Visit note: robotics club, mini sumo

The club wants a mini sumo robot for its competition season. The twist is its weapon: ordinary school pencils, erasers toward the rival, instead of the usual scoop. It must still win bouts.

**Volume and price:** one robot a year. Middle price: sound motors, nothing exotic.

**Class rules**
- At the start it fits in 100 x 100 mm in plan. Height is free, and it may unfold once the bout begins.
- 500 g at most, ready to fight.
- It runs by itself and stands still for five seconds after the start button.

**Ring:** 770 mm across, black, with a 25 mm white border and a drop at the edge. Indoors, dry, room temperature.

**What the club asks for**
- The foremost erasers meet a rival at least 100 mm ahead of the robot's front, within a second of the five-second wait ending.
- Rivals weigh up to 500 g, push with about 5 N and often carry a low wedge. Ours should push back with the same 5 N.
- At least 0.3 m/s, without driving itself off the ring, forward or backward. If its nose does hang over the edge, it must be able to back up.
- It notices a rival on any side, anywhere on the ring.
- Six bouts of three minutes on one charge. It charges without being opened, and the battery can be changed.
- Ready for the next bout within half a minute, by hand, without tools.
- A broken pencil is swapped for a prepared spare between bouts, with hand tools.

**Given part:** the club's pencils are wood, hexagonal, 6.7 mm across the flats. The eraser sits in a crimped metal band, 7.7 mm over its beads.

The designer's answer:

Positions are in millimetres: x from the middle, y to the rear, z up from the ring.

## What the rules leave me

Plan size and mass are fixed; height is free. At 500 g the robot weighs 4.9 N, so a 5 N push needs all the weight on the tyres and a friction just over 1. The other loads are a rival resting on an eraser, and a pencil swung sideways into a rival.

## Getting 100 mm of reach out of a 100 mm box

| Choice | Option | Result |
|---|---|---|
| Reach | Pencils slide forward | One stored flat is under 100 mm long, so at 100 mm of reach no length is left in its guide |
| | Pencils fold across the front | Under 100 mm long, less the hinge's inset: too short |
| | **Pencils stand up and fall forward** | Uses the free height |
| Release | Forward-leaning pencils on a latch | The latch must be set against their weight before each bout |
| | **Backward-leaning pencils, pushed by one bar** | They stay up by themselves; one motor |
| Drive | Four wheels, a motor each | Two more 37 g motors break the mass limit |
| | **Two wheels and a sliding nose** | Fits, but the nose carries weight |
| Motors | Between the wheels, end to end | 2 x 33 + 2 x 28 = 122 mm wide |
| | **Inside the wheels** | 94 mm over the tyres |

The pencils hinge at y = -40.3, z = 8.6. The longest reaches 126 mm from there, so its eraser ends 117 mm ahead of the front at y = -49. From the outside inward the reaches are 52, 126, 108 and 91 mm. At 11.5 mm pitch, four a side make the combs 97 mm wide; a fifth would break the limit.

## Hinges that hold a pencil up and level

Each set of four pencils has two 3.175 mm rods. The pencils turn on the brass one. The aluminium one lies 6.0 mm further forward and 4.9 mm lower, and stops them both ways: leaning back 5.5 degrees and, 95 degrees later, lying level. They are otherwise free, so an eraser can ride up and catch.

A rival leaning on an eraser loads the stop rod through a short lever. The robot tips over its nose at about 2.0 N on the longest pencil: 4.9 N x 48 mm / 118 mm. The stop then takes 2.0 x 126 / 6.0 = 42 N. The short outermost pencil is the worst place. It can carry 4.9 x 48 / 44 = 5.3 N, which puts 5.3 x 52 / 6.0 = 46 N on the stop rod, and there the rod is a cantilever beyond the fourth tine: 46 N x 4.95 mm / 3.14 mm³ = 73 MPa, about a quarter of 6061-T6's yield of 276 MPa.

The combs are acetal, because they are also the sliding nose. One comb across the robot would need 3.2 mm holes over 90 mm deep. Two combs are drilled from their inner ends through four tines, and each closes the other's holes. A keyseat in the fifth tine holds the last 1.5 mm of the pivot rod fore and aft, so a sideways blow on the outer pencil doesn't bend a free end.

## Knocking eight pencils over

The pencils weigh about 26 g together. Tipping them takes at most 0.026 x 9.81 x 0.065 x sin 5.5° = 0.0016 N m at the hinges. The bar pushes 38 mm above the hinges on a 20 mm arm, so it needs about 0.0008 N m. A 12 mm gearmotor of 7:1 gives 0.005 N m rated. The low ratio lets the operator turn the bar back by hand. The bar stops on a ledge of the body after 102 degrees, and the motor stalls until its pulse ends.

## Wheels, grip and the edge

A full 5 N push and 0.3 N of nose drag need 2.65 N x 24.8 mm = 0.066 N m per wheel; the 76:1 motors are rated at 0.07, and their 0.49 A limit allows about 0.1. Grip is the limit. I estimate 70% of the weight on the tyres: 3.4 N at a friction of 1, less 0.3 N of nose drag, leaves about 3 N.

Each gearhead is held by its face in an aluminium cup inside the wheel. The tyre's middle is only 3.2 mm inboard of that face, so the gearhead's own bearing takes the wheel with little overhang; its rated load has to be checked. The cup clears the turning rim by 1.05 mm all round.

160 rpm gives 0.42 m/s, and about 0.47 on a full pack. With a poor friction of 0.5 and 20 ms of reaction, the robot stops in 42 mm. The front sensors then hang 17 mm beyond the edge, with the centre of mass still 10 mm inside. In reverse the tyres' contact stays only 3 mm inside. Behind the nose the underside rises at 3 degrees with no step facing backward, so nothing hooks on the rim. But with the nose that far out, the tyres carry only 4.9 x 10 / 29 = 1.7 N and pull 0.85 N, while 3.2 N rests on the ABS hatch. If its friction is above 0.27 the robot sticks, and the hatch must be acetal.

## Seeing all round

Eight infrared emitters and eight receivers face outward: four of each ahead, two behind, one on each side. On one board the emitters would shine straight into the receivers. They get separate boards with a black sheet between them, and the controller sits on a third board on top.

## Materials and processes for one robot

No mould pays at one a year, so everything is cut from stock.

| Piece | Material | Process | What it asks of the shape |
|---|---|---|---|
| Body | ABS | milled from 38 mm plate | pockets with 3.2 mm corners |
| Front cover | ABS | milled | |
| Combs | acetal | drilled, then slotted | holes made in the solid |
| Pivot rods, bar pin | brass | parted, chamfered | |
| Stop rods | aluminium | parted, chamfered | |
| Pencils | cedar | sawn, ends turned, cross-drilled | |
| Root sleeves, bushes | brass | turned | |
| Drop bar, idle arm | acetal | milled | |
| Drive arm | aluminium | milled, anodised | metal thread for its set screw |
| Motor mounts | aluminium | turned, flange milled | cup and seat on one axis |
| Hubs | aluminium | turned, drilled, tapped | |
| Rims | ABS | turned | |
| Hatch, light shield, its two walls | ABS | routed; hatch countersunk | flat sheet |
| Boards | FR4 | etched, hand-soldered | |

An aluminium body would weigh 2.6 times as much, and the mass budget has 5 g left. Motors, tyres, cells, connectors, standoffs and screws are bought.

## Power and leads

Two 450 mAh lithium-polymer cells in series lie in a pocket in the body's underside. Ten power leads run to the rear and rise in a notch in the lower boards. Their plugs under the main board go in from outside, and no two are alike. The ribbon has slack to lift the main board 30 mm. No lead goes to the pencils.

## Building and repairing it

1. Edge sensors, drop motor, cover and bar go into the body.
2. Each comb is loaded with its rods and pencils, then screwed on from below.
3. Motors in their mounts, hubs and wheels follow.
4. The boards are stacked from the bottom up.
5. The pack goes in last, under a hatch with four screws.

To swap a pencil, two screws release a comb with the wheels on, and the brass rod slides out of its inner end.

## Check against the brief

| Target | Verdict |
|---|---|
| 100 x 100 mm | Met: 97.5 mm across, with the bar pin's end, by 96.4 mm over the rear sensor's leads |
| 500 g | Not shown: 495 g is an estimate with a 1% margin, and the start button, regulator and motor drivers aren't drawn yet. Weigh it before the event; above 500 g, the body must be hollowed further |
| 100 mm reach | Met by the longest pair: 117 mm |
| Down within 1 s | To be tested. The fall's time constant is √(2 x 0.126 / (3 x 9.81)) = 0.09 s, and it needs two or three |
| Hold off a low wedge | To be tested: the longest erasers lie about 6 mm up, so a lower wedge may slip under; if it does, the stop rods must sit lower |
| 5 N push | **Missed:** about 3 N at a friction of 1, which is all I can count on from toy tyres. Pencils and combs put weight on the nose. The tyres are therefore soft silicone, hollow and no heavier than toy ones, and are wiped between bouts. A 5 N push takes a friction of (5 + 0.3) / 3.4 = 1.6 from them, which isn't proven and has to be measured on the ring. If they fall short, the axle must move forward to load them more, or the club must agree to less, which it hasn't |
| 0.3 m/s | Met: 0.37 m/s at 6.6 V, in proportion to voltage |
| Stay on the ring, back off its edge | To be tested; reversing is the tight case, and if it fails, 0.3 m/s in reverse cuts the stop to 19 mm |
| Rival on any side | Emitters and receivers face all four sides; range, and gaps at the corners, to be tested |
| Six bouts | Met on estimate: 0.45 Ah / 0.8 A = 34 min, against 18 |
| Charge closed, change battery | Met: socket under the top board, and the hatch |
| Five-second wait | Firmware; to be tested |
| Reset by hand | Raise the bar, then the pencils, and wipe the tyres; no tools. Time to be tested |
| Pencil swap | Two screws and one rod; time to be tested |
| Middle price | Not costed; the coreless drive motors need a quote first |

Other weak spots: only 1.1 mm of acetal lies ahead of the stop rod's hole, and a knock that accelerates the robot backward at about 0.1 g can tip the standing pencils. If the wall cracks in a knock test, the combs must grow forward, where 3.6 mm is free; if pencils drop early, they need more lean.

design.py (build123d, millimetres) builds the pieces and their assembly, and ends with product, the parts list, where each made piece names the folder of its shop programs. Its other words: bodies: what moves as one, the first standing still; joins: how the copies of a body hold; joints: a tree, each at 0 in the pose drawn; stops: copies that meet at the end of a range; followers: pushed along until they touch; rolls: how it runs on the floor; cables: drawn only; order: each copy with the way it comes from, and how far; show: about six seconds of the product at work; along: threaded on before the wire is fixed; pushed: stays until it is moved on; yearly: how many are made in a year; spec: the ratings, loads, sizes and flows of such a product; drives: what moves each axis. Part 1 of 2:

FILE: design.py
"""Pencil mini sumo robot: two driven wheels, eight hinged pencils and the bar that knocks them down."""
from collections import namedtuple
from math import asin, atan2, cos, degrees, hypot, radians, sin, sqrt, tan

from build123d import *


BASE = (Align.CENTER, Align.CENTER, Align.MIN)
HANG = (Align.CENTER, Align.CENTER, Align.MAX)
SIDES = (-1, 1)
PITCH = {2: 0.4, 2.5: 0.45, 3: 0.5}  # ISO metric coarse
CLEAR = {2: 2.2, 2.5: 2.7, 3: 3.4}
SINK = {2: 4.48, 2.5: 5.6, 3: 6.72}  # heads to ISO 10642
LEAD_IN = 0.3
SET_M = 2.5  # the set screws of hubs, drive arm and drop motor

# Combs
COMB_FRONT, COMB_BACK, COMB_H = -49, -21.5, 14
WEB_Y, TONGUE_Z = -30, 4.2  # the web bears on the body's front, and a low tongue reaches under the body
SLOTS, SLOT_W, TINE, OUTER_TINE = 4, 9.9, 1.6, 2.5
SLOT_END = -32.4
SLOT_X = [TINE + SLOT_W / 2 + k * (TINE + SLOT_W) for k in range(SLOTS)]
HALF_W = SLOTS * (TINE + SLOT_W) + OUTER_TINE
SKID_CHAMFER = 0.6
SKID_END, RAKE = -42, 3  # behind the skid, sole and belly rise toward the tail, so that no step can hook on the ring's rim
RAMP = Pos(0, SKID_END, 0) * Rot(RAKE, 0, 0)
ROD_D, ROD_HOLE = 3.175, 3.2  # 1/8 in rod
ROD_END = HALF_W - OUTER_TINE  # the stop rod runs through four tines and butts against the fifth, which no drill reaches
KEYSEAT_D, KEYSEAT_DEEP = 9, 1.7  # the fifth tine carries the pivot rod's end in a keyseat, in place of a blind hole
KEYSEAT_X = ROD_END + KEYSEAT_DEEP - KEYSEAT_D / 2
PIVOT_ROD_END = ROD_END + KEYSEAT_DEEP - 0.2
ROD_L, PIVOT_ROD_L = [end - 0.1 for end in (ROD_END, PIVOT_ROD_END)]
COMB_SCREW_X, COMB_SCREW_Y, COMB_SCREW_Z = (7, 30), -26, 1.2  # driven from below, with the wheels on
COMB_SCREW_L, COMB_THREAD = 10, 8

# Pencils, measured from the pivot
PIVOT_Y, PIVOT_Z = -40.3, 8.6
LEAN, SWING = 5.5, 95
REACH = {"Outer": 52, "Long": 126, "Middle": 108, "Inner": 91}
HEX_AF = 6.7
HEX_R = HEX_AF / sqrt(3)
TAIL = 6.2
SLEEVE_D, SLEEVE_BORE, SLEEVE_L = 7.9, 7.1, 9.5
ROOT_D, ROOT_L = SLEEVE_BORE - 0.05, SLEEVE_L + 0.2  # the sleeve slides on with epoxy, and the bush lines it up
BUSH_D, BUSH_BORE, BUSH_L, BUSH_HOLE = 4, 3.3, SLOT_W - 0.4, 4.05
BUSH_NOSE_D, BUSH_NOSE_L = 3.7, 0.6  # lead-in
NECK_D, NECK_L = 6.6, 8
FERRULE_D, FERRULE_L, BEAD_D, BEADS = 7.2, 14.5, 7.7, (1.5, 3.2, 4.9, 7.3, 9.6, 11.3, 13)
ERASER_L, ERASER_OUT = 11, 4.5
SHRINK_D, SHRINK_BORE, SHRINK_L = 8.3, 7.75, 16.2

# The stop rod touches the root sleeve when a pencil stands and a whole flat of the hexagon when it lies.
UP, DOWN = radians(LEAN), radians(SWING - LEAN)
GAP_UP, GAP_DOWN = (SLEEVE_D + ROD_D) / 2, (HEX_AF + ROD_D) / 2
STOP_Y = PIVOT_Y - (GAP_UP * sin(DOWN) + GAP_DOWN * sin(UP)) / sin(UP + DOWN)
STOP_Z = PIVOT_Z - (GAP_DOWN * cos(UP) - GAP_UP * cos(DOWN)) / sin(UP + DOWN)

# Body
PLATE, BOTTOM = 38, 0.6
TOP = BOTTOM + PLATE
FRONT, SHOULDER, REAR = -31.5, -7, 43
TAIL_X = 18  # half the width between the wheels
NOTCH_X, NOTCH_Y, LEDGE, NOTCH_R = 39.8, -17.6, 20.3, 3.2
REBATE_Y, REBATE_Z = COMB_BACK + 0.2, COMB_H + 0.1
WAY_X, WAY_Y, WAY_Z = 3.5, (-14.5, 28), 16.5  # wire way down the middle
WELL_X, WELL_Y, WELL_Z = 4.3, (-27.5, -8), 21  # room for the drop motor's terminals
POCKET_R = 3.2
HOLLOW_X, HOLLOW_Z, HOLLOW_D, HOLLOW_DEEP = 27.3, 20, 16, 9.5  # takes weight off the sliding front

# Battery: heights are measured from the sloping belly, which clears the ring by 2.7 mm under the axle and 4 mm at the tail
BELLY = Pos(0, REBATE_Y, BOTTOM) * Rot(RAKE, 0, 0) * Pos(0, -REBATE_Y, 0)
HATCH_T, HATCH_PLAY, HATCH_R, HATCH_SCREW_L, HATCH_THREAD = 2.5, 0.2, 1, 8, 6.5
HATCH_SCREWS = [(s * x, y) for x, y in ((13, -16.8), (10, 38.7)) for s in SIDES]  # unequal pairs, so that the hatch fits one way only
CELL_T, CELL_W, CELL_L, CELL_Y = 4, 25, 46.5, 11  # 402545 pouch with its protection board
CELL_PAD, CELL_GAP = (20, 36, 1.5), 1  # foam on the hatch holds the pack up, and gives as it swells
CELL_ROOM_X, CELL_ROOM_Y, CELL_ROOM_H = 14, (-13, 35), HATCH_T + CELL_GAP + 2 * CELL_T
BAY_X, BAY_Y, BAY_H, PACK_SOCKET_Y = 7, (-16.5, 10.5), 19.5, -5.2  # room for the pack's connector
SOCKET_PAD = (12, 10, 1.5)  # foam tape keeps it off the pouch
PACK_SOCKET_H = CELL_ROOM_H + SOCKET_PAD[2]

# Front cover over the drop motor's terminals
COVER_X, COVER_BACK, COVER_LOW = 15, -13.5, 32.2
COVER_TOP_T, COVER_FRONT_T, COVER_R, COVER_PLAY = 1.6, 2, 2.2, 0.1
COVER_SCREW_X, COVER_SCREW_Z, COVER_SCREW_L, COVER_THREAD = 12, 34.6, 6, 4.8

# Edge sensors, looking down
EYES = [(-41.7, -27), (41.7, -27), (0, 38.7)]  # the front ones look through the combs' tongues
EYE_APART, EYE_BORE, EYE_SEAT, EYE_LEG_HOLE, EYE_LEGS, EYE_WINDOW = 5.5, 3.9, 9.5, 3.4, 4, 4.4
DUCT_W, DUCT_H, DUCT_Z, DUCT_END = 10, 6.4, 14.4, -28.5  # takes a front sensor's leads back under the ledge
EYE_WAY, EYE_WAY_Y = 4, -12  # where they rise
EYE_HOLES = [(x + s * EYE_APART / 2, y) for x, y in EYES for s in SIDES]
EYE_WAYS = [(x, max(y, EYE_WAY_Y)) for x, y in EYE_HOLES]

# Drop bar
BAR_Y, BAR_Z = -24, 26.7
BAR_HALF, BAR_W, BAR_T, BAR_TOP, BAR_HOUSING = 46.3, 9.5, 5, 19.6, 1
ARM_T = 6
ARM_L = BAR_TOP - BAR_T + BAR_HOUSING
BAR_SCREW_X, BAR_SCREW_L, ARM_THREAD = BAR_HALF - ARM_T / 2, 10, 7
BAR_SWING = 90 + degrees(atan2(BAR_Z - LEDGE, BAR_Y - FRONT) - asin(BAR_W / 2 / hypot(BAR_Z - LEDGE, BAR_Y - FRONT)))
PIN_D, PIN_L, PIN_IN, PIN_SEAT, PIN_RUN, PIN_SCREW_X, PIN_SCREW_L = 2, 20, 29, 2.05, 2.1, 33, 10
DROP_D, DROP_GEAR, DROP_L, DROP_SEAT, DROP_WAY = 11.95, 12, 34, 12, 9
DROP_SHAFT, DROP_FLAT, DROP_E, DROP_TAGS = 3, 2.5, 6.5, 3.2
DROP_SCREW_X, DROP_SCREW_L, ARM_SCREW_L = (-33, -18.5), 5, 3

# Wheels
TYRE_D, TYRE_W, TYRE_SHOULDER, TYRE_WALL, TYRE_GRIP = 49.6, 28, 4, 3, 0.45
TREAD_BLOCKS, TREAD_GROOVES, TREAD_W, TREAD_DEEP = 48, (-6, 0, 6), 1.2, 0.8
AXLE_Y, AXLE_Z, WHEEL_X, WHEEL_ANGLE = 18.8, TYRE_D / 2, 33, 100
RIM_LIP, RIM_D, RIM_BORE, LIP_W, RIM_DISH, DISC_T = 31, 29, 21.5, 1.5, 0.5, 3
HUB_D, HUB_T, BOSS_D, BOSS_H = 20, 5, 6.5, 3.7
RIM_PILOT = BOSS_D + 0.1
HUB_X = WHEEL_X + TYRE_W / 2 - RIM_DISH - DISC_T - HUB_T
WHEEL_SCREW_R, WHEEL_SCREW_L, WHEEL_CBORE, WHEEL_CBORE_H = 7, 6, 5, 1.5
MOTOR_D, MOTOR_CAN_D, MOTOR_GEAR, MOTOR_L, MOTOR_BOSS = 16, 17, 16, 33, 5
MOTOR_SHAFT, MOTOR_FLAT, MOTOR_E, MOTOR_TAGS, MOTOR_WAY, TAG_L = 3, 2.5, 10.5, 5, 18, 2.5
FACE_SCREW_R, FACE_SCREW_L, FACE_THREAD = 5.5, 5, 4  # the gearhead's two M2 holes
HUB_BORE, ARM_BORE, HUB_SCREW_L = MOTOR_SHAFT + 0.02, DROP_SHAFT + 0.02, 8  # reamed

# Motor mounts: a cup inside each wheel holds the gearhead by its face, and the cup's flange is let into the body
MOUNT_D, MOUNT_END, MOUNT_HOLE = 19.4, 1.8, MOTOR_BOSS + 0.3
MOUNT_SEAT, MOUNT_BORE, MOUNT_SEAT_L, MOUNT_TAPER = MOTOR_D + 0.05, MOTOR_CAN_D + 0.3, MOTOR_GEAR - 1, 0.6
FLANGE_L, FLANGE_W, FLANGE_T, FLANGE_PLAY = 37, 20, 2.5, 0.1
MOUNT_SCREW_R, MOUNT_SCREW_L, MOUNT_THREAD = 14, 10, 8.5
MOUNT_X = TAIL_X - FLANGE_T
MOUNT_L = HUB_X - 0.5 - MOUNT_X
MOTOR_FACE = MOUNT_X + MOUNT_L - MOUNT_END

# Board stack
BOARD_W, BOARD_D, BOARD_T, BOARD_Y, BOARD_HOLE = 96.5, 63.5, 1.6, 12.85, 3.2
CORNER_INSET = 4.5
TAN, OLIVE = "#b9a04e", "#8f8f4a"  # bare laminate
CORNERS = [(s * (BOARD_W / 2 - CORNER_INSET), BOARD_Y + t * (BOARD_D / 2 - CORNER_INSET)) for t in SIDES for s in SIDES]
POSTS = [(s * x, y) for x, y in ((31, CORNERS[0][1]), (11, 37.5)) for s in SIDES]
WASHER_T, POST_L, SPACER_L, STANDOFF_L = 1.5, 11, 15, 19
STANDOFF_D, POST_STUD, POST_THREAD = 6.35, 8, 8
STACK_SCREW_L, STACK_THREAD, NYLON_SCREW_L = 8, 7.5, 8
SHIELD_T, SHIELD_HEAD_HOLE, SHIELD_SPACER_HOLE = 1.5, 6.4, 6.8
SHIELD_PAD, SHIELD_PADS = (10, 6, 1.5), [(s * x, y) for x, y in ((18, -15), (33, 40.5)) for s in SIDES]  # foam tape
RECEIVER_Z = TOP + WASHER_T + POST_L
EMITTER_Z = RECEIVER_Z + BOARD_T + SPACER_L
SHIELD_Z = EMITTER_Z - SHIELD_PAD[2] - SHIELD_T
MAIN_Z = EMITTER_Z + BOARD_T + STANDOFF_L
BOARD_FRONT, BOARD_REAR = BOARD_Y - BOARD_D / 2, BOARD_Y + BOARD_D / 2
BLINKER_X, BLINKER_Y, BLINKER_TAB_Y, BLINKER_SLOT = 5.5, (-20.5, -6), -12, SHIELD_T + 0.15  # the walls beside the middle receiver
BLINKER_H = SHIELD_Z - RECEIVER_Z - BOARD_T - 0.3
BAR_BACK = degrees(asin((POSTS[0][1] - STANDOFF_D / 2 - BAR_Y) / hypot(BAR_TOP, BAR_W / 2)) - atan2(BAR_W / 2, BAR_TOP))  # turned back, the bar meets the front posts
RISER_X, RISER_Y, RISER_R = 7.5, 41.6, 1  # notch in the rear edge of the lower boards, into which the power leads are laid

# Connectors: the body's leads end in side-entry plugs, which go in from outside when the stack is complete
GRID = 2.54
Series = namedtuple("Series", "pitch wider high back mouth deep out")  # back, mouth and out (the plug's end) are measured from the pin row
PH, XH = Series(2, 3.9, 4.8, 1.4, 6.2, 4.7, 8.5), Series(2.5, 4.9, 6.1, 2.3, 9.2, 5.5, 11.3)  # JST PH, 2 A, and XH, 3 A
SOCKETS = {"Battery": (XH, 4, (-19.6, 28, 180)), "Motor": (PH, 4, (11, 30.8, 180)), "Drop": (PH, 2, (20.2, 30.8, 180)),  # no two alike
           "Charge": (XH, 3, (34.5, -3.5, 90)), "Programming": (PH, 6, (37.5, 18.5, 90))}  # under the main board: series, ways, and x, y and turn of the pin row
EYE_SOCKETS = [(-9.5, -1.5, 0), (9.5, -1.5, 0), (-20.5, 35.5, 180)]  # under the receiver board
RIBBON_AT, RIBBON_ROWS, RIBBON_W, RIBBON_UP, RIBBON_LOW = (16.5, 4), 8, 6.2, 9.7, 2.5
RIBBON_LOOP_X, RIBBON_LOOP_Z = (24.8, 30.8), 85.6  # service loop: the main board lifts 30 mm on it
BOX_W, BOX_H, BOX_FLOOR = 9, 8.5, 2.2
LINK_AT, LINK_WINDOW, WINDOW_R = (0, 22), (10, 29), 1  # shrouded stacking header between the lower boards

# Parts that are fitted to the boards by hand
CONTROLLER_AT, DIP_PINS, DIP_ROWS, DIP_L, DIP_SOCKET_H, DIP_SEAT, DIP_T = (-3, 13.5), 20, 15.24, 51.6, 4, 4.6, 3.8  # JEDEC DIP-40
TRIMMERS = [(-28, 4, 270), (-9.5, -1, 0), (2, -2.5, 0), (37.4, -9.9, 90), (43.2, -2.5, 90)]  # x, y and turn; the rotor faces -y at no turn
TRIMMER_W, TRIMMER_T, TRIMMER_H, ROTOR_D, ROTOR_Z = 9.5, 4.8, 10, 3.2, 5.8
EMITTERS = [(-23.5, -8.2, 0), (-8, -8.2, 0), (7, -8.2, 0), (23.8, -8.2, 0), (37.5, 15, 90), (28, 34, 180), (-37.5, 17, 270), (-28, 34, 180)]
EMITTER_AXIS, EMITTER_OUT, LAMP_LEGS = 3, 1.3, 3
LAMPS = {"Large lamp": [(-24.2, -15, 0), (15.3, -15, 0)], "Green lamp": [(35.8, -9.1, 0), (45, 15, 90), (-45, 15, 90)], "Red lamp": [(-10.9, -15.5, 0), (45, 0, 90), (-37.5, 41, 0)]}
RECEIVERS = [(-17.2, -13.5, 0), (0, -13.5, 0), (22.5, -13.5, 0), (42, -10, 0), (42.5, 7, 90), (30, 39, 180), (-30, 39, 180), (-42.5, 7, 270)]
RECEIVER_W, RECEIVER_T, RECEIVER_H, RECEIVER_LEGS, RECEIVER_LENS = 6.8, 2.8, 7.5, 3.8, 4.4
POWER_LAMP_AT = (-23, 12.5)
FUSE_AT, FUSE_D, DISC_AT, DISC_D, DISC_LEGS = (-44, -4), 8, (-37.5, 12), 11, 5

# Leads
POWER_D, SIGNAL_D, RIBBON_D = 1.1, 0.8, 0.9
LANES = [1.25 * (k - 4.5) for k in range(10)]  # ten power leads run side by side to the rear, and up
RUN_Z, RISE_Y, FAN_Z, FAN_PITCH, GATHER_Z = 46.5, 43.2, 72.7, 1.3, 33
PACK_LOOP_Y, PACK_LOOP_Z = (8.8, -7, 4), (25, 33)  # service loop: the pack and its plug come right out of the hatch
DROP_LEADS_X, DROP_LEADS_Y = (1.9, 3.2), -11.2
EYE_LEADS_Y, EYE_LEADS_Z, EYE_LOOP, EYE_LANE = -7, (41.5, 47), (19, -13), 0.95


def bore(start, way, d, depth):
    """Cuts a flat-bottomed hole in the part that is being built."""
    add(Solid.make_cylinder(d / 2, depth, Plane(origin=start, z_dir=way)), mode=Mode.SUBTRACT)


def tap_drill_depth(m, thread):
    return thread + 1.6 * PITCH[m]


def tapped(start, way, m, thread):
    """Cuts a blind thread, and the tapping drill's hole beyond it."""
    core, depth = m - PITCH[m], tap_drill_depth(m, thread)
    bore(start, way, m, thread)
    bore(start, way, core, depth)
    add(Solid.make_cone(core / 2, 0, core / 2 / tan(radians(70)), Plane(origin=Vector(start) + Vector(way) * depth, z_dir=way)), mode=Mode.SUBTRACT)


def lead_in(start, way, d):
    """Chamfers the mouth of a bore."""
    add(Solid.make_cone(d / 2 + LEAD_IN, d / 2, LEAD_IN, Plane(origin=start, z_dir=way)), mode=Mode.SUBTRACT)


def countersunk(start, way, m, depth, sunk=0):
    """Cuts a clearance hole and its countersink; the head's face lies sunk below start."""
    mouth = SINK[m] / 2 + sunk
    bore(start, way, CLEAR[m], depth)
    add(Solid.make_cone(mouth, m / 2, mouth - m / 2, Plane(origin=start, z_dir=way)), mode=Mode.SUBTRACT)


def panel(u, v, radius=0):
    """A rectangular face between two pairs of coordinates."""
    face = Face.make_rect(abs(u[1] - u[0]), abs(v[1] - v[0]), Plane((sum(u) / 2, sum(v) / 2, 0)))
    return face.fillet_2d(radius, face.vertices()) if radius else face


def make_body():
    belly = Plane(BELLY)
    with BuildPart() as body:
        with BuildSketch(Plane.XY.offset(BOTTOM)):
            add(panel((-HALF_W, HALF_W), (FRONT, SHOULDER)))
            add(panel((-TAIL_X, TAIL_X), (SHOULDER, REAR)))
        extrude(amount=PLATE)
        with BuildSketch(Plane.YZ):  # rebate that locates the combs
            add(panel((FRONT, WEB_Y), (0, REBATE_Z)))
            add(panel((FRONT, REBATE_Y), (0, TONGUE_Z)))
        extrude(amount=HALF_W, both=True, mode=Mode.SUBTRACT)
        split(bisect_by=belly)
        for s in SIDES:
            with BuildSketch(Plane.YZ.offset(s * NOTCH_X)):  # notch for the bar's arm
                add(panel((FRONT - 2 * NOTCH_R, NOTCH_Y), (LEDGE, TOP + 2 * NOTCH_R), NOTCH_R))
            extrude(amount=s * (HALF_W - NOTCH_X), mode=Mode.SUBTRACT)
            with BuildSketch(Plane.YZ.offset(s * MOUNT_X)), Locations((AXLE_Y, AXLE_Z)):  # recess that locates and clocks the motor mount
                SlotOverall(FLANGE_L + FLANGE_PLAY, FLANGE_W + FLANGE_PLAY)
            extrude(amount=s * FLANGE_T, mode=Mode.SUBTRACT)
            bore((s * MOUNT_X, AXLE_Y, AXLE_Z), (-s, 0, 0), MOTOR_WAY, MOUNT_X)  # air all round the motor's can
            for t in SIDES:
                tapped((s * MOUNT_X, AXLE_Y + t * MOUNT_SCREW_R, AXLE_Z), (-s, 0, 0), 3, MOUNT_THREAD)
            bore((s * HOLLOW_X, SHOULDER, HOLLOW_Z), (0, -1, 0), HOLLOW_D, HOLLOW_DEEP)
            for x in COMB_SCREW_X:
                tapped((s * x, COMB_SCREW_Y, TONGUE_Z), (0, 0, 1), 2.5, COMB_THREAD)
        seat = ((-NOTCH_X, BAR_Y, BAR_Z), (1, 0, 0))  # 12 mm drop motor
        bore(*seat, DROP_SEAT, DROP_L)
        bore(*seat, DROP_WAY, NOTCH_X)
        lead_in(*seat, DROP_SEAT)
        bore((NOTCH_X, BAR_Y, BAR_Z), (-1, 0, 0), PIN_SEAT, NOTCH_X - PIN_IN)
        lead_in((NOTCH_X, BAR_Y, BAR_Z), (-1, 0, 0), PIN_SEAT)
        tapped((PIN_SCREW_X, BAR_Y, TOP), (0, 0, -1), 3, TOP - BAR_Z)
        for x in DROP_SCREW_X:
            bore((x, BAR_Y, TOP), (0, 0, -1), SET_M, TOP - BAR_Z)
        with BuildSketch(Plane.XY.offset(TOP)):  # the front cover lies flush on top
            add(panel((-COVER_X, COVER_X), (FRONT - 2 * COVER_R, COVER_BACK), COVER_R))
        extrude(amount=-COVER_TOP_T, mode=Mode.SUBTRACT)
        with BuildSketch(Plane.XZ.offset(-FRONT)):  # and in front
            add(panel((-COVER_X, COVER_X), (COVER_LOW, TOP + 2 * COVER_R), COVER_R))
        extrude(amount=-COVER_FRONT_T, mode=Mode.SUBTRACT)
        for s in SIDES:
            tapped((s * COVER_SCREW_X, FRONT + COVER_FRONT_T, COVER_SCREW_Z), (0, 1, 0), 2, COVER_THREAD)
        with BuildSketch(Plane.XY.offset(WELL_Z)):
            add(panel((-WELL_X, WELL_X), WELL_Y, POCKET_R))
        extrude(amount=PLATE, mode=Mode.SUBTRACT)
        with BuildSketch(Plane.XY.offset(WAY_Z)):
            add(panel((-WAY_X, WAY_X), WAY_Y, POCKET_R))
        extrude(amount=PLATE, mode=Mode.SUBTRACT)
        with BuildSketch(belly):  # channel for the battery hatch
            add(panel((-TAIL_X, TAIL_X), (COMB_BACK, REAR + 1)))
        extrude(amount=HATCH_T, both=True, mode=Mode.SUBTRACT)
        with BuildSketch(belly):
            add(panel((-CELL_ROOM_X, CELL_ROOM_X), CELL_ROOM_Y, POCKET_R))
        extrude(amount=CELL_ROOM_H, mode=Mode.SUBTRACT)
        with BuildSketch(belly):
            add(panel((-BAY_X, BAY_X), BAY_Y, POCKET_R))
        extrude(amount=BAY_H, mode=Mode.SUBTRACT)
        for x, y in HATCH_SCREWS:
            tapped(belly.from_local_coords((x, y, HATCH_T)), belly.z_dir, 2.5, HATCH_THREAD)
        for (x, y), way in zip(EYE_HOLES, EYE_WAYS):  # the sensors go in from below, up to a shoulder
            bore((x, y, 0), (0, 0, 1), EYE_BORE, EYE_SEAT)
            bore((x, y, 0), (0, 0, 1), EYE_LEG_HOLE, DUCT_Z)
            bore((*way, TOP), (0, 0, -1), EYE_WAY, TOP - DUCT_Z)
        with BuildSketch(Plane.XZ.offset(-SHOULDER)), Locations(*[(x, DUCT_Z) for x, _ in EYES[:2]]):
            SlotOverall(DUCT_W, DUCT_H)
        extrude(amount=SHOULDER - DUCT_END, mode=Mode.SUBTRACT)
        for x, y in POSTS:
            tapped((x, y, TOP), (0, 0, -1), 3, STACK_THREAD)
    return body.part


def comb(side):
    with BuildPart() as part:
        with BuildSketch(Plane.YZ) as section:
            add(panel((COMB_FRONT, COMB_BACK), (0, COMB_H)))
            chamfer(section.vertices().group_by(Axis.X)[0].sort_by(Axis.Y)[0], SKID_CHAMFER)
            add(panel((WEB_Y, COMB_BACK), (TONGUE_Z, COMB_H)), mode=Mode.SUBTRACT)
        extrude(amount=HALF_W)
        split(bisect_by=Plane(RAMP))  # the ramp that lifts the nose back onto the ring
        for y, z in ((PIVOT_Y, PIVOT_Z), (STOP_Y, STOP_Z)):  # open toward the other comb, which traps the rods
            bore((0, y, z), (1, 0, 0), ROD_HOLE, SLOT_X[-1])
            lead_in((0, y, z), (1, 0, 0), ROD_HOLE)
        with BuildSketch():
            with Locations(*[(x, SLOT_END) for x in SLOT_X]):
                Rectangle(SLOT_W, SLOT_END - COMB_FRONT, align=(Align.CENTER, Align.MAX))
        extrude(amount=COMB_H, mode=Mode.SUBTRACT)
        with BuildSketch(Plane.XZ.offset(-PIVOT_Y)), Locations((KEYSEAT_X, PIVOT_Z)):  # its flanks hold the pivot rod when the outer pencil is struck from the side
            Circle(KEYSEAT_D / 2)
        extrude(amount=ROD_HOLE / 2, both=True, mode=Mode.SUBTRACT)
        with BuildSketch(), Locations(EYES[1]):
            SlotCenterToCenter(EYE_APART, EYE_WINDOW)
        extrude(amount=TONGUE_Z, mode=Mode.SUBTRACT)
        for x in COMB_SCREW_X:
            countersunk((x, COMB_SCREW_Y, 0), (0, 0, 1), 2.5, TONGUE_Z, COMB_SCREW_Z)
        if side < 0:
            mirror(about=Plane.YZ, mode=Mode.REPLACE)
    return part.part


def make_right_comb():
    return comb(1)


def make_left_comb():
    return comb(-1)


def rod(d, length):
    with BuildPart() as part:
        Cylinder(d / 2, length, align=BASE)
        chamfer(part.edges().filter_by(GeomType.CIRCLE), LEAD_IN)
    return part.part


def make_pivot_rod():
    return rod(ROD_D, PIVOT_ROD_L)


def make_stop_rod():
    return rod(ROD_D, ROD_L)


def make_bar_pin():
    return rod(PIN_D, PIN_L)


def tube(d, inside, length, start=0):
    with BuildPart() as part:
        with BuildSketch(Plane.XY.offset(start)):
            Circle(d / 2)
            Circle(inside / 2, mode=Mode.SUBTRACT)
        extrude(amount=length)
    return part.part


def pencil(reach):
    # Cut from a bought, painted pencil; its lead stays in the wood and isn't drawn, and the tip is crimped on after cutting
    end = reach - ERASER_L
    with BuildPart() as part:
        with BuildSketch(Plane.XY.offset(-TAIL)):
            RegularPolygon(HEX_R, 6)  # a flat faces the stop rod
        extrude(amount=TAIL + end)
        with BuildSketch(Plane.XZ):  # seat of the root sleeve, with its lead-in
            Polygon((ROOT_D / 2 - LEAD_IN, -TAIL), (HEX_AF, -TAIL), (HEX_AF, ROOT_L - TAIL), (ROOT_D / 2, ROOT_L - TAIL), (ROOT_D / 2, LEAD_IN - TAIL), align=None)
        revolve(axis=Axis.Z, mode=Mode.SUBTRACT)
        add(tube(2 * HEX_AF, NECK_D, NECK_L, end - NECK_L), mode=Mode.SUBTRACT)  # seat of the ferrule
        bore((-HEX_AF, 0, 0), (1, 0, 0), BUSH_HOLE, 2 * HEX_AF)
    return part.part


def make_outer_pencil():
    return pencil(REACH["Outer"])


def make_long_pencil():
    return pencil(REACH["Long"])


def make_middle_pencil():
    return pencil(REACH["Middle"])


def make_inner_pencil():
    return pencil(REACH["Inner"])


def make_root_sleeve():
    with BuildPart() as part:
        add(tube(SLEEVE_D, SLEEVE_BORE, SLEEVE_L, -TAIL))
        bore((-SLEEVE_D, 0, 0), (1, 0, 0), BUSH_HOLE, 2 * SLEEVE_D)
    return part.part


def make_pivot_bush():
    half = BUSH_L / 2
    with BuildPart() as bush:
        with BuildSketch(Plane.XZ):
            Polygon((BUSH_BORE / 2, -half), (BUSH_D / 2, -half), (BUSH_D / 2, half - BUSH_NOSE_L), (BUSH_NOSE_D / 2, half), (BUSH_BORE / 2, half), align=None)
        revolve(axis=Axis.Z)
    return bush.part


def make_ferrule():
    with BuildPart() as part:
        with BuildSketch(Plane.XZ):
            add(panel((NECK_D / 2, FERRULE_D / 2), (0, FERRULE_L)))
            with Locations(*[(FERRULE_D / 2, z) for z in BEADS]):  # rolled beads
                Ellipse((BEAD_D - FERRULE_D) / 2, 0.55)
        revolve(axis=Axis.Z)
    return part.part


def make_eraser():
    with BuildPart() as part:
        Cylinder(NECK_D / 2, ERASER_L, align=HANG)
        fillet(part.edges().group_by(Axis.Z)[-1], 0.7)
    return part.part


def make_shrink_sleeve():
    with BuildPart() as part:
        with BuildSketch(Plane.XZ):
            add(panel((SHRINK_BORE / 2, SHRINK_D / 2), (-SHRINK_L, 0)))
            with Locations(*[(SHRINK_D / 2 + 2.9, (a + b) / 2 - FERRULE_L) for a, b in zip(BEADS, BEADS[1:])]):  # it sinks in between the beads
                Circle(3, mode=Mode.SUBTRACT)
        revolve(axis=Axis.Z)
    return part.part


def make_drop_bar():
    with BuildPart() as bar:
        Box(2 * BAR_HALF, BAR_W, BAR_T, align=HANG)
        with BuildSketch(Plane.XY.offset(-BAR_T)):  # housings that square the arms
            with GridLocations(2 * BAR_SCREW_X, 0, 2, 1):
                Rectangle(ARM_T, BAR_W)
        extrude(amount=BAR_HOUSING, mode=Mode.SUBTRACT)
        with GridLocations(2 * BAR_SCREW_X, 0, 2, 1):
            Hole(CLEAR[2.5] / 2)
    return bar.part


def arm(hole):
    with BuildPart() as part:
        with BuildSketch():
            Circle(BAR_W / 2)
            Rectangle(BAR_W, ARM_L, align=(Align.CENTER, Align.MIN))
            Circle(hole / 2, mode=Mode.SUBTRACT)
        extrude(amount=ARM_T)
        lead_in((0, 0, ARM_T), (0, 0, -1), hole)
        tapped((0, ARM_L, ARM_T / 2), (0, -1, 0), 2.5, ARM_THREAD)
    return part.part


def make_drive_arm():
    with BuildPart() as part:
        add(arm(ARM_BORE))
        bore((0, 0, ARM_T / 2), (-1, 0, 0), SET_M, BAR_W)  # set screw on the shaft's flat
    return part.part


def make_idle_arm():
    return arm(PIN_RUN)


def make_front_cover():
    half = COVER_X - COVER_PLAY
    with BuildPart() as cover:
        with BuildSketch(Plane.XY.offset(TOP)):
            add(panel((-half, half), (FRONT - 2 * COVER_R, COVER_BACK - COVER_PLAY), COVER_R))
            add(panel((-half, half), (FRONT, COVER_BACK)), mode=Mode.INTERSECT)
        extrude(amount=-COVER_TOP_T)
        with BuildSketch(Plane.XZ.offset(-FRONT)):
            add(panel((-half, half), (COVER_LOW + COVER_PLAY, TOP + 2 * COVER_R), COVER_R))
            add(panel((-half, half), (COVER_LOW, TOP)), mode=Mode.INTERSECT)
        extrude(amount=-COVER_FRONT_T)
        for s in SIDES:
            bore((s * COVER_SCREW_X, FRONT, COVER_SCREW_Z), (0, 1, 0), CLEAR[2], COVER_FRONT_T)
    return cover.part


def make_battery_hatch():
    with BuildPart() as hatch:
        with BuildSketch():
            add(panel((HATCH_PLAY - TAIL_X, TAIL_X - HATCH_PLAY), (REBATE_Y + HATCH_PLAY, REAR), HATCH_R))
            with Locations(EYES[-1]):
                SlotCenterToCenter(EYE_APART, EYE_WINDOW, mode=Mode.SUBTRACT)
        extrude(amount=HATCH_T)
        for x, y in HATCH_SCREWS:
            countersunk((x, y, 0), (0, 0, 1), 2.5, HATCH_T)
    return hatch.part


def make_motor_mount():
    """z = 0 is the back of the flange; the motor goes in from there."""
    floor = MOUNT_L - MOUNT_END
    with BuildPart() as mount:
        with BuildSketch():
            SlotOverall(FLANGE_L, FLANGE_W)
        extrude(amount=FLANGE_T)
        Cylinder(MOUNT_D / 2, MOUNT_L, align=BASE)
        chamfer(mount.edges().group_by(Axis.Z)[-1], LEAD_IN)
        with BuildSketch(Plane.XZ):  # the can has room; a taper leads the gearhead into its seat
            Polygon((0, 0), (MOUNT_BORE / 2 + LEAD_IN, 0), (MOUNT_BORE / 2, LEAD_IN), (MOUNT_BORE / 2, floor - MOUNT_SEAT_L - MOUNT_TAPER),
                    (MOUNT_SEAT / 2, floor - MOUNT_SEAT_L), (MOUNT_SEAT / 2, floor), (0, floor), align=None)
        revolve(axis=Axis.Z, mode=Mode.SUBTRACT)
        Hole(MOUNT_HOLE / 2)
        for s in SIDES:
            countersunk((s * FACE_SCREW_R, 0, MOUNT_L), (0, 0, -1), 2, MOUNT_END)
            countersunk((s * MOUNT_SCREW_R, 0, FLANGE_T), (0, 0, -1), 3, FLANGE_T)
    return mount.part


def make_hub():
    with BuildPart() as hub:
        Cylinder(HUB_D / 2, HUB_T, align=BASE)
        Cylinder(BOSS_D / 2, HUB_T + BOSS_H, align=BASE)
        chamfer([e for e in hub.edges().filter_by(GeomType.CIRCLE) if e.radius > HUB_D / 4 or e.center().Z > HUB_T + 1], LEAD_IN)
        Hole(HUB_BORE / 2)
        lead_in((0, 0, 0), (0, 0, 1), HUB_BORE)
        with GridLocations(0, 2 * WHEEL_SCREW_R, 1, 2):
            Hole(2.5 / 2)
        bore((0, 0, HUB_T / 2), (1, 0, 0), SET_M, HUB_D)
    return hub.part


def make_rim():
    """z = 0 is the middle of the tyre; the disc closes the outer end, and the motor reaches in from the other."""
    half = TYRE_W / 2
    with BuildPart() as rim:
        with BuildSketch(Plane.XZ):
            add(panel((RIM_BORE / 2, RIM_D / 2), (-half, half - RIM_DISH)))
            add(panel((RIM_BORE / 2, RIM_LIP / 2), (-half, LIP_W - half)))
            add(panel((RIM_D / 2 - RIM_DISH, RIM_LIP / 2), (half - LIP_W, half)))
            add(panel((RIM_PILOT / 2, RIM_D / 2), (half - RIM_DISH - DISC_T, half - RIM_DISH)))
        revolve(axis=Axis.Z)
        lead_in((0, 0, -half), (0, 0, 1), RIM_BORE)
        with Locations((0, 0, half - RIM_DISH)), GridLocations(0, 2 * WHEEL_SCREW_R, 1, 2):
            CounterBoreHole(CLEAR[2.5] / 2, WHEEL_CBORE / 2, WHEEL_CBORE_H)
    return rim.part


def make_tyre():
    r, half = TYRE_D / 2, TYRE_W / 2
    with BuildPart() as tyre:
        with BuildSketch(Plane.XZ) as section:
            add(panel((RIM_LIP / 2 - TYRE_GRIP, r), (-half, half)))
            fillet(section.vertices().group_by(Axis.X)[-1], TYRE_SHOULDER)
            add(panel((RIM_D / 2 - TYRE_GRIP, RIM_LIP / 2), (LIP_W - half, half - LIP_W)))  # beads, stretched onto the rim
            add(panel((r / 4, r - TYRE_WALL), (TYRE_WALL - half, half - TYRE_WALL), 2), mode=Mode.SUBTRACT)  # hollow
            with Locations(*[(r, z) for z in TREAD_GROOVES]):
                Rectangle(2 * TREAD_DEEP, TREAD_W, mode=Mode.SUBTRACT)
        revolve(axis=Axis.Z)
        with BuildSketch(Plane.XY.offset(TREAD_GROOVES[-1] + 2), Plane.XY.offset(-half)):  # blocks on both shoulders
            with PolarLocations(r, TREAD_BLOCKS):
                Rectangle(3 * TREAD_DEEP, TREAD_W)
        extrude(amount=half - TREAD_GROOVES[-1] - 2, mode=Mode.SUBTRACT)
    return tyre.part


def gear_motor(d, can_d, gear, length, boss, shaft, tags):
    """The front face lies on z = 0, the can runs toward -z."""
    with BuildPart() as motor:
        Cylinder(d / 2, gear, align=HANG)
        with Locations((0, 0, -gear)):
            Cylinder(can_d / 2, length - gear, align=HANG)
        chamfer([motor.edges().group_by(Axis.Z)[k][0] for k in (0, -1)], LEAD_IN)
        add(tube(can_d + 1, d - 0.6, 0.4, -gear - 0.4), mode=Mode.SUBTRACT)  # joint of gearhead and can
        Cylinder(boss / 2, 0.3, align=BASE)  # output bearing
        bore((0, 0, 1), (0, 0, -1), shaft + 0.06, 7)
        with Locations((0, 0, -length)):
            Cylinder(d / 7, 0.8, align=HANG)  # rear bearing
            with GridLocations(2 * tags, 0, 2, 1):
                Box(0.5, 1.6, TAG_L, align=HANG)  # terminals
    return motor.part


def motor_shaft(d, flat, out):
    with BuildPart() as shaft:
        with BuildSketch(Plane.XY.offset(-6)):
            Circle(d / 2)
        extrude(amount=6 + out)
        chamfer(shaft.edges().group_by(Axis.Z)[-1], LEAD_IN)
        with Locations((flat, 0, 1)):
            Box(d, d, out, align=BASE, mode=Mode.SUBTRACT)
    return shaft.part


def make_drive_motor():
    case = gear_motor(MOTOR_D, MOTOR_CAN_D, MOTOR_GEAR, MOTOR_L, MOTOR_BOSS, MOTOR_SHAFT, MOTOR_TAGS)
    with BuildPart() as motor:
        add(case)
        for s in SIDES:
            bore((s * FACE_SCREW_R, 0, 0), (0, 0, -1), 2, FACE_THREAD)
    return motor.part


def make_drive_shaft():
    return motor_shaft(MOTOR_SHAFT, MOTOR_FLAT, MOTOR_E)


def make_drop_motor():
    return gear_motor(DROP_D, DROP_D, DROP_GEAR, DROP_L, DROP_D / 2, DROP_SHAFT, DROP_TAGS)


def make_drop_shaft():
    return motor_shaft(DROP_SHAFT, DROP_FLAT, DROP_E)


def make_cell():
    with BuildPart() as cell:
        Box(CELL_W, CELL_L, CELL_T, align=HANG)
        fillet(cell.edges().filter_by(Axis.Y), 0.3 * CELL_T)
    return cell.part


def make_pad(sizes):
    with BuildPart() as pad:
        Box(*sizes, align=BASE)
    return pad.part


def make_eye():
    """3 mm lamp or phototransistor, flange on z = 0."""
    with BuildPart() as eye:
        Cylinder(1.9, 1, align=BASE)
        Cylinder(1.5, 3.66, align=BASE)
        with Locations((0, 0, 3.66)):
            Sphere(1.5, arc_size1=0, align=BASE)
        with GridLocations(GRID, 0, 2, 1):
            Box(0.5, 0.5, EYE_LEGS, align=HANG)
    return eye.part


def riser():
    return panel((-RISER_X, RISER_X), (RISER_Y, BOARD_REAR + 2 * RISER_R), RISER_R)


def board(holes, notched):
    with BuildPart() as part:
        with BuildSketch():
            with Locations((0, BOARD_Y)):
                Rectangle(BOARD_W, BOARD_D)
            with Locations(*holes):
                Circle(BOARD_HOLE / 2, mode=Mode.SUBTRACT)
            if notched:
                add(riser(), mode=Mode.SUBTRACT)
        extrude(amount=BOARD_T)
    return part.part


def make_receiver_board():
    return board(CORNERS + POSTS, True)


def make_emitter_board():
    return board(CORNERS + POSTS, True)


def make_main_board():
    return board(CORNERS, False)


def make_light_shield():
    with BuildPart() as shield:
        with BuildSketch():
            with Locations((0, BOARD_Y)):
                Rectangle(BOARD_W, BOARD_D)
            with Locations(*POSTS):
                Circle(SHIELD_SPACER_HOLE / 2, mode=Mode.SUBTRACT)
            with Locations(*CORNERS):
                Circle(SHIELD_HEAD_HOLE / 2, mode=Mode.SUBTRACT)
            add(riser(), mode=Mode.SUBTRACT)
            with Locations(*[(s * BLINKER_X, BLINKER_TAB_Y) for s in SIDES]):
                Rectangle(BLINKER_SLOT, BLINKER_TAB_Y - BOARD_FRONT, align=(Align.CENTER, Align.MAX), mode=Mode.SUBTRACT)
            with Locations(LINK_AT):
                RectangleRounded(*LINK_WINDOW, WINDOW_R, mode=Mode.SUBTRACT)
        extrude(amount=SHIELD_T)
    return shield.part


def make_blinker():
    """Drawn flat: x runs to the rear, and y = 0 is the shoulder that meets the shield."""
    with BuildPart() as blinker:
        with BuildSketch():
            add(panel(BLINKER_Y, (-BLINKER_H, 0)))
            add(panel((BLINKER_Y[0], BLINKER_TAB_Y), (0, SHIELD_T)))
        extrude(amount=SHIELD_T)
    return blinker.part


def make_spacer(length, d=6, inside=3.2):
    with BuildPart() as spacer:
        Cylinder(d / 2, length, align=BASE)
        chamfer(spacer.edges().filter_by(GeomType.CIRCLE), 0.2)
        Hole(inside / 2)
    return spacer.part


def make_post(length):
    """Male-female standoff: each one locates and clamps its layer of the stack."""
    with BuildPart() as post:
        Cylinder(STANDOFF_D / 2, length, align=BASE)
        chamfer(post.edges().filter_by(GeomType.CIRCLE), 0.2)
        Cylinder(3 / 2, POST_STUD, align=HANG)
        bore((0, 0, length), (0, 0, -1), 3, POST_THREAD)
    return post.part


def make_side_socket(series, ways):
    """Shrouded side-entry socket; the pin row lies along x, and the mouth faces -y."""
    half, inside = ((ways - 1) * series.pitch + series.wider) / 2, (-series.mouth, series.deep - series.mouth)
    with BuildPart() as socket:
        with BuildSketch():
            add(panel((-half, half), (-series.mouth, series.back)))
        extrude(amount=series.high)
        with BuildSketch(Plane.XY.offset(0.6)):
            add(panel((0.6 - half, half - 0.6), inside))
        extrude(amount=series.high - 1.2, mode=Mode.SUBTRACT)
        with BuildSketch(Plane.XY.offset(series.high)):
            add(panel((-half / 3, half / 3), inside))  # key slot
        extrude(amount=-0.6, mode=Mode.SUBTRACT)
    return socket.part


def make_side_plug(series, ways):
    half, along = ((ways - 1) * series.pitch + series.wider) / 2, (-series.out, series.deep - series.mouth)
    with BuildPart() as plug:
        with BuildSketch(Plane.XY.offset(0.65)):
            add(panel((0.65 - half, half - 0.65), along))
        extrude(amount=series.high - 1.3)
        with BuildSketch(Plane.XY.offset(series.high - 0.65)):
            add(panel((0.2 - half / 3, half / 3 - 0.2), along))  # key
        extrude(amount=0.6)
    return plug.part


def make_box_header():
    """2.54 mm box header, 2 x 8."""
    with BuildPart() as header:
        Box(BOX_W, (RIBBON_ROWS + 3) * GRID, BOX_H, align=BASE)
        with BuildSketch(Plane.XY.offset(BOX_FLOOR)):
            Rectangle(RIBBON_W + 0.2, (RIBBON_ROWS + 2) * GRID)
        extrude(amount=BOX_H, mode=Mode.SUBTRACT)
        chamfer(header.faces().sort_by(Axis.Z)[-1].inner_wires()[0].edges(), 0.7)  # lead-in
        with BuildSketch(Plane.XY.offset(BOX_FLOOR)):
            Rectangle(BOX_W / 2, 4.2, align=(Align.MAX, Align.CENTER))  # key slot
        extrude(amount=BOX_H, mode=Mode.SUBTRACT)
    return header.part


def box_plug(start, length):
    """The keyed body that enters a box header."""
    with BuildPart() as plug:
        with BuildSketch(Plane.XY.offset(start)):
            Rectangle(RIBBON_W, (RIBBON_ROWS + 2) * GRID - 0.4)
            Rectangle(4, 3.8, align=(Align.MAX, Align.CENTER))
        extrude(amount=length)
    return plug.part


def make_ribbon_plug():
    return box_plug(BOX_FLOOR, 8.8)


def make_link_socket():
    return box_plug(0, SPACER_L - BOX_FLOOR)


def make_ribbon_foot():
    """Solder-in end of the ribbon cable."""
    with BuildPart() as foot:
        Box(RIBBON_W, (RIBBON_ROWS + 2) * GRID - 0.4, 4.7, align=BASE)
    return foot.part


def make_controller_socket():
    with BuildPart() as socket:
        Box(DIP_ROWS + GRID, DIP_PINS * GRID, DIP_SOCKET_H, align=BASE)
        with GridLocations(0, DIP_PINS * GRID / 2 - 1, 1, 2):
            Box(DIP_ROWS - 2 * GRID, 8 * GRID, DIP_SOCKET_H, align=BASE, mode=Mode.SUBTRACT)
        with Locations((0, 0, 1)), GridLocations(DIP_ROWS, GRID, 2, DIP_PINS):
            Box(0.26, 0.5, DIP_SOCKET_H, align=BASE, mode=Mode.SUBTRACT)  # sprung contacts
    return socket.part


def make_lead_frame():
    middle = DIP_SEAT + DIP_T / 2
    with BuildPart() as frame:
        with Locations((0, 0, middle)):
            Box(DIP_ROWS - 4, DIP_PINS * GRID - 1, 0.3, align=HANG)
            with GridLocations(0, GRID, 1, DIP_PINS):
                Box(DIP_ROWS, 1.4, 0.3, align=HANG)
            with GridLocations(DIP_ROWS, GRID, 2, DIP_PINS):
                Box(0.3, 1.4, middle - DIP_SOCKET_H, align=HANG)
                Box(0.3, 0.5, middle - 1.2, align=HANG)
    return frame.part


def make_controller():
    with BuildPart() as package:
        with BuildSketch(Plane.XY.offset(DIP_SEAT)):
            Rectangle(DIP_ROWS - 1.5, DIP_L)
        extrude(amount=DIP_T)
        chamfer(package.edges().group_by(Axis.Z)[-1], 0.4)
        bore((0, DIP_L / 2, DIP_SEAT + DIP_T), (0, 0, -1), 3, 0.8)  # notch at pin 1
        add(make_lead_frame(), mode=Mode.SUBTRACT)
    return package.part


def make_trimmer():
    with BuildPart() as case:
        Box(TRIMMER_W, TRIMMER_T, TRIMMER_H, align=BASE)
        Box(TRIMMER_W - 2, TRIMMER_T, 0.4, align=BASE, mode=Mode.SUBTRACT)  # feet
        bore((0, -TRIMMER_T / 2, ROTOR_Z), (0, 1, 0), ROTOR_D, 2)
    return case.part


def make_trimmer_rotor():
    with BuildPart() as rotor:
        with BuildSketch(Plane.XZ.offset(TRIMMER_T / 2)), Locations((0, ROTOR_Z)):
            Circle(ROTOR_D / 2)
        extrude(amount=-2)
        with Locations((0, -TRIMMER_T / 2, ROTOR_Z)):
            Box(0.6, 1.4, ROTOR_D - 0.8, mode=Mode.SUBTRACT)
    return rotor.part


def legs(pitch, length, count=2):
    """Adds a row of legs along x, with their solder fillets, to the part that is being built."""
    for k in range(count):
        foot = Plane(origin=((k - (count - 1) / 2) * pitch, 0, 0))
        add(Solid.make_cylinder(0.3, length, foot))
        add(Solid.make_cone(0.9, 0.3, 0.7, foot))


def lens(d):
    """T-1 or T-1 3/4 package, flange on z = 0."""
    barrel = 1.7 * d - d / 2
    with BuildPart() as package:
        Cylinder(d / 2 + 0.4, 1, align=BASE)
        Cylinder(d / 2, barrel, align=BASE)
        with Locations((0, 0, barrel)):
            Sphere(d / 2, arc_size1=0, align=BASE)
    return package.part


def make_lamp(d, lift):
    package = lens(d)
    with BuildPart() as lamp:
        add(Pos(0, 0, lift) * package)
        legs(GRID, lift + 0.5)
    return lamp.part


def make_emitter():
    """Its legs are bent square, so that it looks toward -y."""
    package = lens(5)
    with BuildPart() as emitter:
        add(Pos(0, -EMITTER_OUT, EMITTER_AXIS) * Rot(90, 0, 0) * package)
        with Locations((0, 0.4, EMITTER_AXIS)), GridLocations(GRID, 0, 2, 1):
            Box(0.7, EMITTER_OUT + 1, 0.5, align=(Align.CENTER, Align.MAX, Align.CENTER))
        legs(GRID, EMITTER_AXIS)
    return emitter.part


def make_receiver():
    """Its lens looks toward -y."""
    with BuildPart() as receiver:
        with Locations((0, 0, RECEIVER_LEGS)):
            Box(RECEIVER_W, RECEIVER_T, RECEIVER_H, align=BASE)
        chamfer(receiver.edges().filter_by(Axis.Y).group_by(Axis.Z)[-1], 0.6)
        with Locations((0, -RECEIVER_T / 2, RECEIVER_LEGS + RECEIVER_H / 2)):
            Sphere(RECEIVER_LENS / 2, arc_size1=0, rotation=(90, 0, 0), align=BASE)
        legs(GRID, RECEIVER_LEGS + 0.5, 3)
    return receiver.part


def dipped_disc(d):
    """A dipped disc on two legs."""
    with BuildPart() as disc:
        with Locations((0, 0, 3 + d / 2)):
            Cylinder(d / 2, 2.6, rotation=(90, 0, 0))
        fillet(disc.edges().filter_by(GeomType.CIRCLE), 1.1)
        legs(DISC_LEGS, 3 + d / 2)
    return disc.part


def make_fuse():
    return dipped_disc(FUSE_D)


def make_disc_capacitor():
    return dipped_disc(DISC_D)


def make_screw(m, length, kind):
    """The origin is the middle of the face that bears; a set screw's and a countersunk screw's is on top."""
    head_d, head_h = {"pan": (min(2 * m, 5.6), 0.8 * m), "slotted": (5.8, 2.2), "button": (4.7, 1.4)}.get(kind, (m, 0))
    with BuildPart() as screw:
        Cylinder(m / 2, length, align=HANG)
        chamfer(screw.edges().group_by(Axis.Z)[0], 0.12 * m)
        if head_h:
            Cylinder(head_d / 2, head_h, align=BASE)
            fillet(screw.edges().group_by(Axis.Z)[-1], {"slotted": 0.3, "pan": 0.55, "button": 0.8}[kind] * head_h)
        if kind == "sunk":
            Cone(m / 2, SINK[m] / 2, (SINK[m] - m) / 2, align=HANG)
        with BuildSketch(Plane.XY.offset(head_h)):
            if kind == "slotted":
                Rectangle(head_d + 1, 0.8)
            elif kind == "pan":
                Rectangle(0.9 * m, 0.2 * m)
                Rectangle(0.2 * m, 0.9 * m)
            else:
                RegularPolygon(0.28 * m, 6, major_radius=False)
        extrude(amount=-0.4 * m, mode=Mode.SUBTRACT)
    return screw.part


def facing(origin, way, x_way=None):
    return Plane(origin=origin, x_dir=x_way, z_dir=way).location


def on_board(z, places):
    return [Pos(x, y, z + BOARD_T) * Rot(0, 0, turn) for x, y, turn in places]


def under_board(z, x, y, turn):
    return Pos(x, y, z) * Rot(0, 0, turn) * Rot(0, 180, 0)


PACK_SOCKET = BELLY * Pos(0, PACK_SOCKET_Y, PACK_SOCKET_H) * Rot(0, 0, 180)
ROW = list(REACH) + list(REACH)[::-1]  # pencils 1 to 8, from left to right
ROW_X = [-x for x in SLOT_X[::-1]] + SLOT_X

if __name__ == "__main__":
    hinges = [Pos(x, PIVOT_Y, PIVOT_Z) * Rot(-LEAN, 0, 0) for x in ROW_X]
    tips = [at * Pos(0, 0, REACH[kind]) for at, kind in zip(hinges, ROW)]
    pair = {kind: [at for at, k in zip(hinges, ROW) if k == kind] for kind in REACH}
    axles = [facing((0, AXLE_Y, AXLE_Z), (s, 0, 0), (0, 0, s)) * Rot(0, 0, WHEEL_ANGLE) for s in SIDES]
    drop = facing((-NOTCH_X, BAR_Y, BAR_Z), (-1, 0, 0), (0, -1, 0))
    mounts = [facing((s * MOUNT_X, AXLE_Y, AXLE_Z), (s, 0, 0), (0, 1, 0)) for s in SIDES]
    ribbon = Pos(*RIBBON_AT, MAIN_Z) * Rot(180, 0, 0)
    eye_sockets = [under_board(RECEIVER_Z, *place) for place in EYE_SOCKETS]
    controller = Pos(*CONTROLLER_AT, MAIN_Z + BOARD_T)
    trimmers = on_board(EMITTER_Z, TRIMMERS)
    eyes = [facing((x, y, EYE_SEAT), (0, 0, -1), (1, 0, 0)) for x, y in EYE_HOLES]

    shaft = {"Outer": make_outer_pencil(), "Long": make_long_pencil(), "Middle": make_middle_pencil(), "Inner": make_inner_pencil()}
    sleeve, bush, ferrule, eraser, shrink = make_root_sleeve(), make_pivot_bush(), make_ferrule(), make_eraser(), make_shrink_sleeve()
    pivot_rod, stop_rod, eye, cell = make_pivot_rod(), make_stop_rod(), make_eye(), make_cell()
    motor, motor_axle, mount, hub, rim, tyre = make_drive_motor(), make_drive_shaft(), make_motor_mount(), make_hub(), make_rim(), make_tyre()
    washer, post, spacer, standoff = make_spacer(WASHER_T, 7.5), make_post(POST_L), make_post(SPACER_L), make_spacer(STANDOFF_L, STANDOFF_D, 3)
    shield_pad, blinker = make_pad(SHIELD_PAD), make_blinker()
    header = {name: under_board(MAIN_Z, *place) * make_side_socket(series, ways) for name, (series, ways, place) in SOCKETS.items()}

    plug = {name: under_board(MAIN_Z, *place) * make_side_plug(series, ways) for name, (series, ways, place) in SOCKETS.items()}
    eye_socket, eye_plug = make_side_socket(PH, 4), make_side_plug(PH, 4)
    trimmer, trimmer_rotor, emitter, receiver = make_trimmer(), make_trimmer_rotor(), make_emitter(), make_receiver()
    large_lamp, small_lamp = make_lamp(5, LAMP_LEGS), make_lamp(3, 2 * LAMP_LEGS)
    comb_screw, cover_screw, hatch_screw = make_screw(2.5, COMB_SCREW_L, "sunk"), make_screw(2, COVER_SCREW_L, "pan"), make_screw(2.5, HATCH_SCREW_L, "sunk")
    bar_screw, wheel_screw = make_screw(2.5, BAR_SCREW_L, "button"), make_screw(2.5, WHEEL_SCREW_L, "button")
    stack_screw, nylon_screw = make_screw(3, STACK_SCREW_L, "pan"), make_screw(3, NYLON_SCREW_L, "slotted")
    arm_grub, drop_grub, hub_grub = [make_screw(SET_M, length, "set") for length in (ARM_SCREW_L, DROP_SCREW_L, HUB_SCREW_L)]
    pin_grub, face_screw, mount_screw = make_screw(3, PIN_SCREW_L, "set"), make_screw(2, FACE_SCREW_L, "sunk"), make_screw(3, MOUNT_SCREW_L, "sunk")

    assembly = Compound(children=[
        Location() * make_body(),  # Body-1
        Location() * make_front_cover(),  # Front cover-1
        *[facing((s * COVER_SCREW_X, FRONT, COVER_SCREW_Z), (0, -1, 0)) * cover_screw for s in SIDES],  # Cover screw
        Location() * make_left_comb(),  # Left comb-1
        Location() * make_right_comb(),  # Right comb-1
        *[facing((s * x, COMB_SCREW_Y, COMB_SCREW_Z), (0, 0, -1)) * comb_screw for s in SIDES for x in COMB_SCREW_X],  # Comb screw
        *[facing((s * PIVOT_ROD_END, PIVOT_Y, PIVOT_Z), (-s, 0, 0)) * pivot_rod for s in SIDES],  # Pivot rod
        *[facing((s * ROD_END, STOP_Y, STOP_Z), (-s, 0, 0)) * stop_rod for s in SIDES],  # Stop rod
        *[at * shaft["Outer"] for at in pair["Outer"]],  # Outer pencil
        *[at * shaft["Long"] for at in pair["Long"]],  # Long pencil
        *[at * shaft["Middle"] for at in pair["Middle"]],  # Middle pencil
        *[at * shaft["Inner"] for at in pair["Inner"]],  # Inner pencil
        *[at * sleeve for at in hinges],  # Root sleeve
        *[at * Rot(0, 90, 0) * bush for at in hinges],  # Pivot bush
        *[at * Pos(0, 0, -ERASER_OUT - FERRULE_L) * ferrule for at in tips],  # Ferrule
        *[at * eraser for at in tips],  # Eraser
        *[at * Pos(0, 0, -ERASER_OUT) * shrink for at in tips],  # Shrink sleeve
        drop * Rot(0, 0, 90) * make_drop_motor(),  # Drop motor-1
        drop * make_drop_shaft(),  # Drop shaft-1
        *[Pos(x, BAR_Y, BAR_Z + DROP_D / 2 + DROP_SCREW_L) * drop_grub for x in DROP_SCREW_X],  # Drop motor set screw
        facing((-BAR_HALF, BAR_Y, BAR_Z), (1, 0, 0), (0, 1, 0)) * make_drive_arm(),  # Drive arm-1
        facing((-BAR_SCREW_X, BAR_Y - DROP_FLAT + DROP_SHAFT / 2 - ARM_SCREW_L, BAR_Z), (0, -1, 0)) * arm_grub,  # Arm set screw-1
        facing((BAR_HALF, BAR_Y, BAR_Z), (-1, 0, 0), (0, -1, 0)) * make_idle_arm(),  # Idle arm-1
        facing((PIN_IN, BAR_Y, BAR_Z), (1, 0, 0)) * make_bar_pin(),  # Bar pin-1
        Pos(PIN_SCREW_X, BAR_Y, BAR_Z + PIN_D / 2 + PIN_SCREW_L) * pin_grub,  # Pin set screw-1
        Pos(0, BAR_Y, BAR_Z + BAR_TOP) * make_drop_bar(),  # Drop bar-1
        *[Pos(s * BAR_SCREW_X, BAR_Y, BAR_Z + BAR_TOP) * bar_screw for s in SIDES],  # Bar screw
        *[facing((s * MOTOR_FACE, AXLE_Y, AXLE_Z), (s, 0, 0), (0, 1, 0)) * motor for s in SIDES],  # Drive motor
        *[at * Pos(0, 0, MOTOR_FACE) * motor_axle for at in axles],  # Drive shaft
        *[at * mount for at in mounts],  # Motor mount
        *[at * Pos(s * FACE_SCREW_R, 0, MOUNT_L) * face_screw for at in mounts for s in SIDES],  # Motor screw
        *[at * Pos(s * MOUNT_SCREW_R, 0, FLANGE_T) * mount_screw for at in mounts for s in SIDES],  # Mount screw
        *[at * Pos(0, 0, HUB_X) * hub for at in axles],  # Hub
        *[at * facing((MOTOR_FLAT - MOTOR_SHAFT / 2 + HUB_SCREW_L, 0, HUB_X + HUB_T / 2), (1, 0, 0)) * hub_grub for at in axles],  # Hub set screw
        *[at * Pos(0, 0, WHEEL_X) * rim for at in axles],  # Rim
        *[at * Pos(0, 0, WHEEL_X) * tyre for at in axles],  # Tyre
        *[at * Pos(0, s * WHEEL_SCREW_R, HUB_X + HUB_T + DISC_T - WHEEL_CBORE_H) * wheel_screw for at in axles for s in SIDES],  # Wheel screw
        *[BELLY * Pos(0, CELL_Y, CELL_ROOM_H - k * CELL_T) * cell for k in range(2)],  # Cell
        PACK_SOCKET * Pos(0, (XH.back - XH.mouth) / 2, -SOCKET_PAD[2]) * make_pad(SOCKET_PAD),  # Socket pad-1
        PACK_SOCKET * make_side_socket(XH, 4),  # Pack socket-1
        PACK_SOCKET * make_side_plug(XH, 4),  # Pack plug-1
        BELLY * Pos(0, CELL_Y, HATCH_T) * make_pad(CELL_PAD),  # Cell pad-1
        BELLY * make_battery_hatch(),  # Battery hatch-1
        *[BELLY * facing((x, y, 0), (0, 0, -1)) * hatch_screw for x, y in HATCH_SCREWS],  # Hatch screw
        *[at * eye for at in eyes[0::2]],  # Edge lamp
        *[at * eye for at in eyes[1::2]],  # Edge phototransistor
        *[Pos(*at, TOP) * washer for at in POSTS],  # Washer
        *[Pos(*at, TOP + WASHER_T) * post for at in POSTS],  # Post
        *[Pos(*at, RECEIVER_Z + BOARD_T) * spacer for at in POSTS],  # Spacer
        *[Pos(*at, EMITTER_Z + BOARD_T) * stack_screw for at in POSTS],  # Stack screw
        *[Pos(*at, EMITTER_Z + BOARD_T) * standoff for at in CORNERS],  # Standoff
        *[facing((*at, z), (0, 0, way)) * nylon_screw for z, way in ((EMITTER_Z, -1), (MAIN_Z + BOARD_T, 1)) for at in CORNERS],  # Nylon screw
        Pos(0, 0, RECEIVER_Z) * make_receiver_board(),  # Receiver board-1
        Pos(0, 0, SHIELD_Z) * make_light_shield(),  # Light shield-1
        *[Pos(*at, SHIELD_Z + SHIELD_T) * shield_pad for at in SHIELD_PADS],  # Shield pad
        *[facing((s * BLINKER_X - SHIELD_T / 2, 0, SHIELD_Z), (1, 0, 0), (0, 1, 0)) * blinker for s in SIDES],  # Blinker
        Pos(0, 0, EMITTER_Z) * make_emitter_board(),  # Emitter board-1
        Pos(0, 0, MAIN_Z) * make_main_board(),  # Main board-1
        header["Motor"],  # Motor header-1
        plug["Motor"],  # Motor plug-1
        header["Drop"],  # Drop header-1
        plug["Drop"],  # Drop plug-1
        header["Battery"],  # Battery header-1
        plug["Battery"],  # Battery plug-1
        header["Charge"],  # Charge header-1
        header["Programming"],  # Programming header-1
        ribbon * make_box_header(),  # Ribbon header-1
        ribbon * make_ribbon_plug(),  # Ribbon plug-1
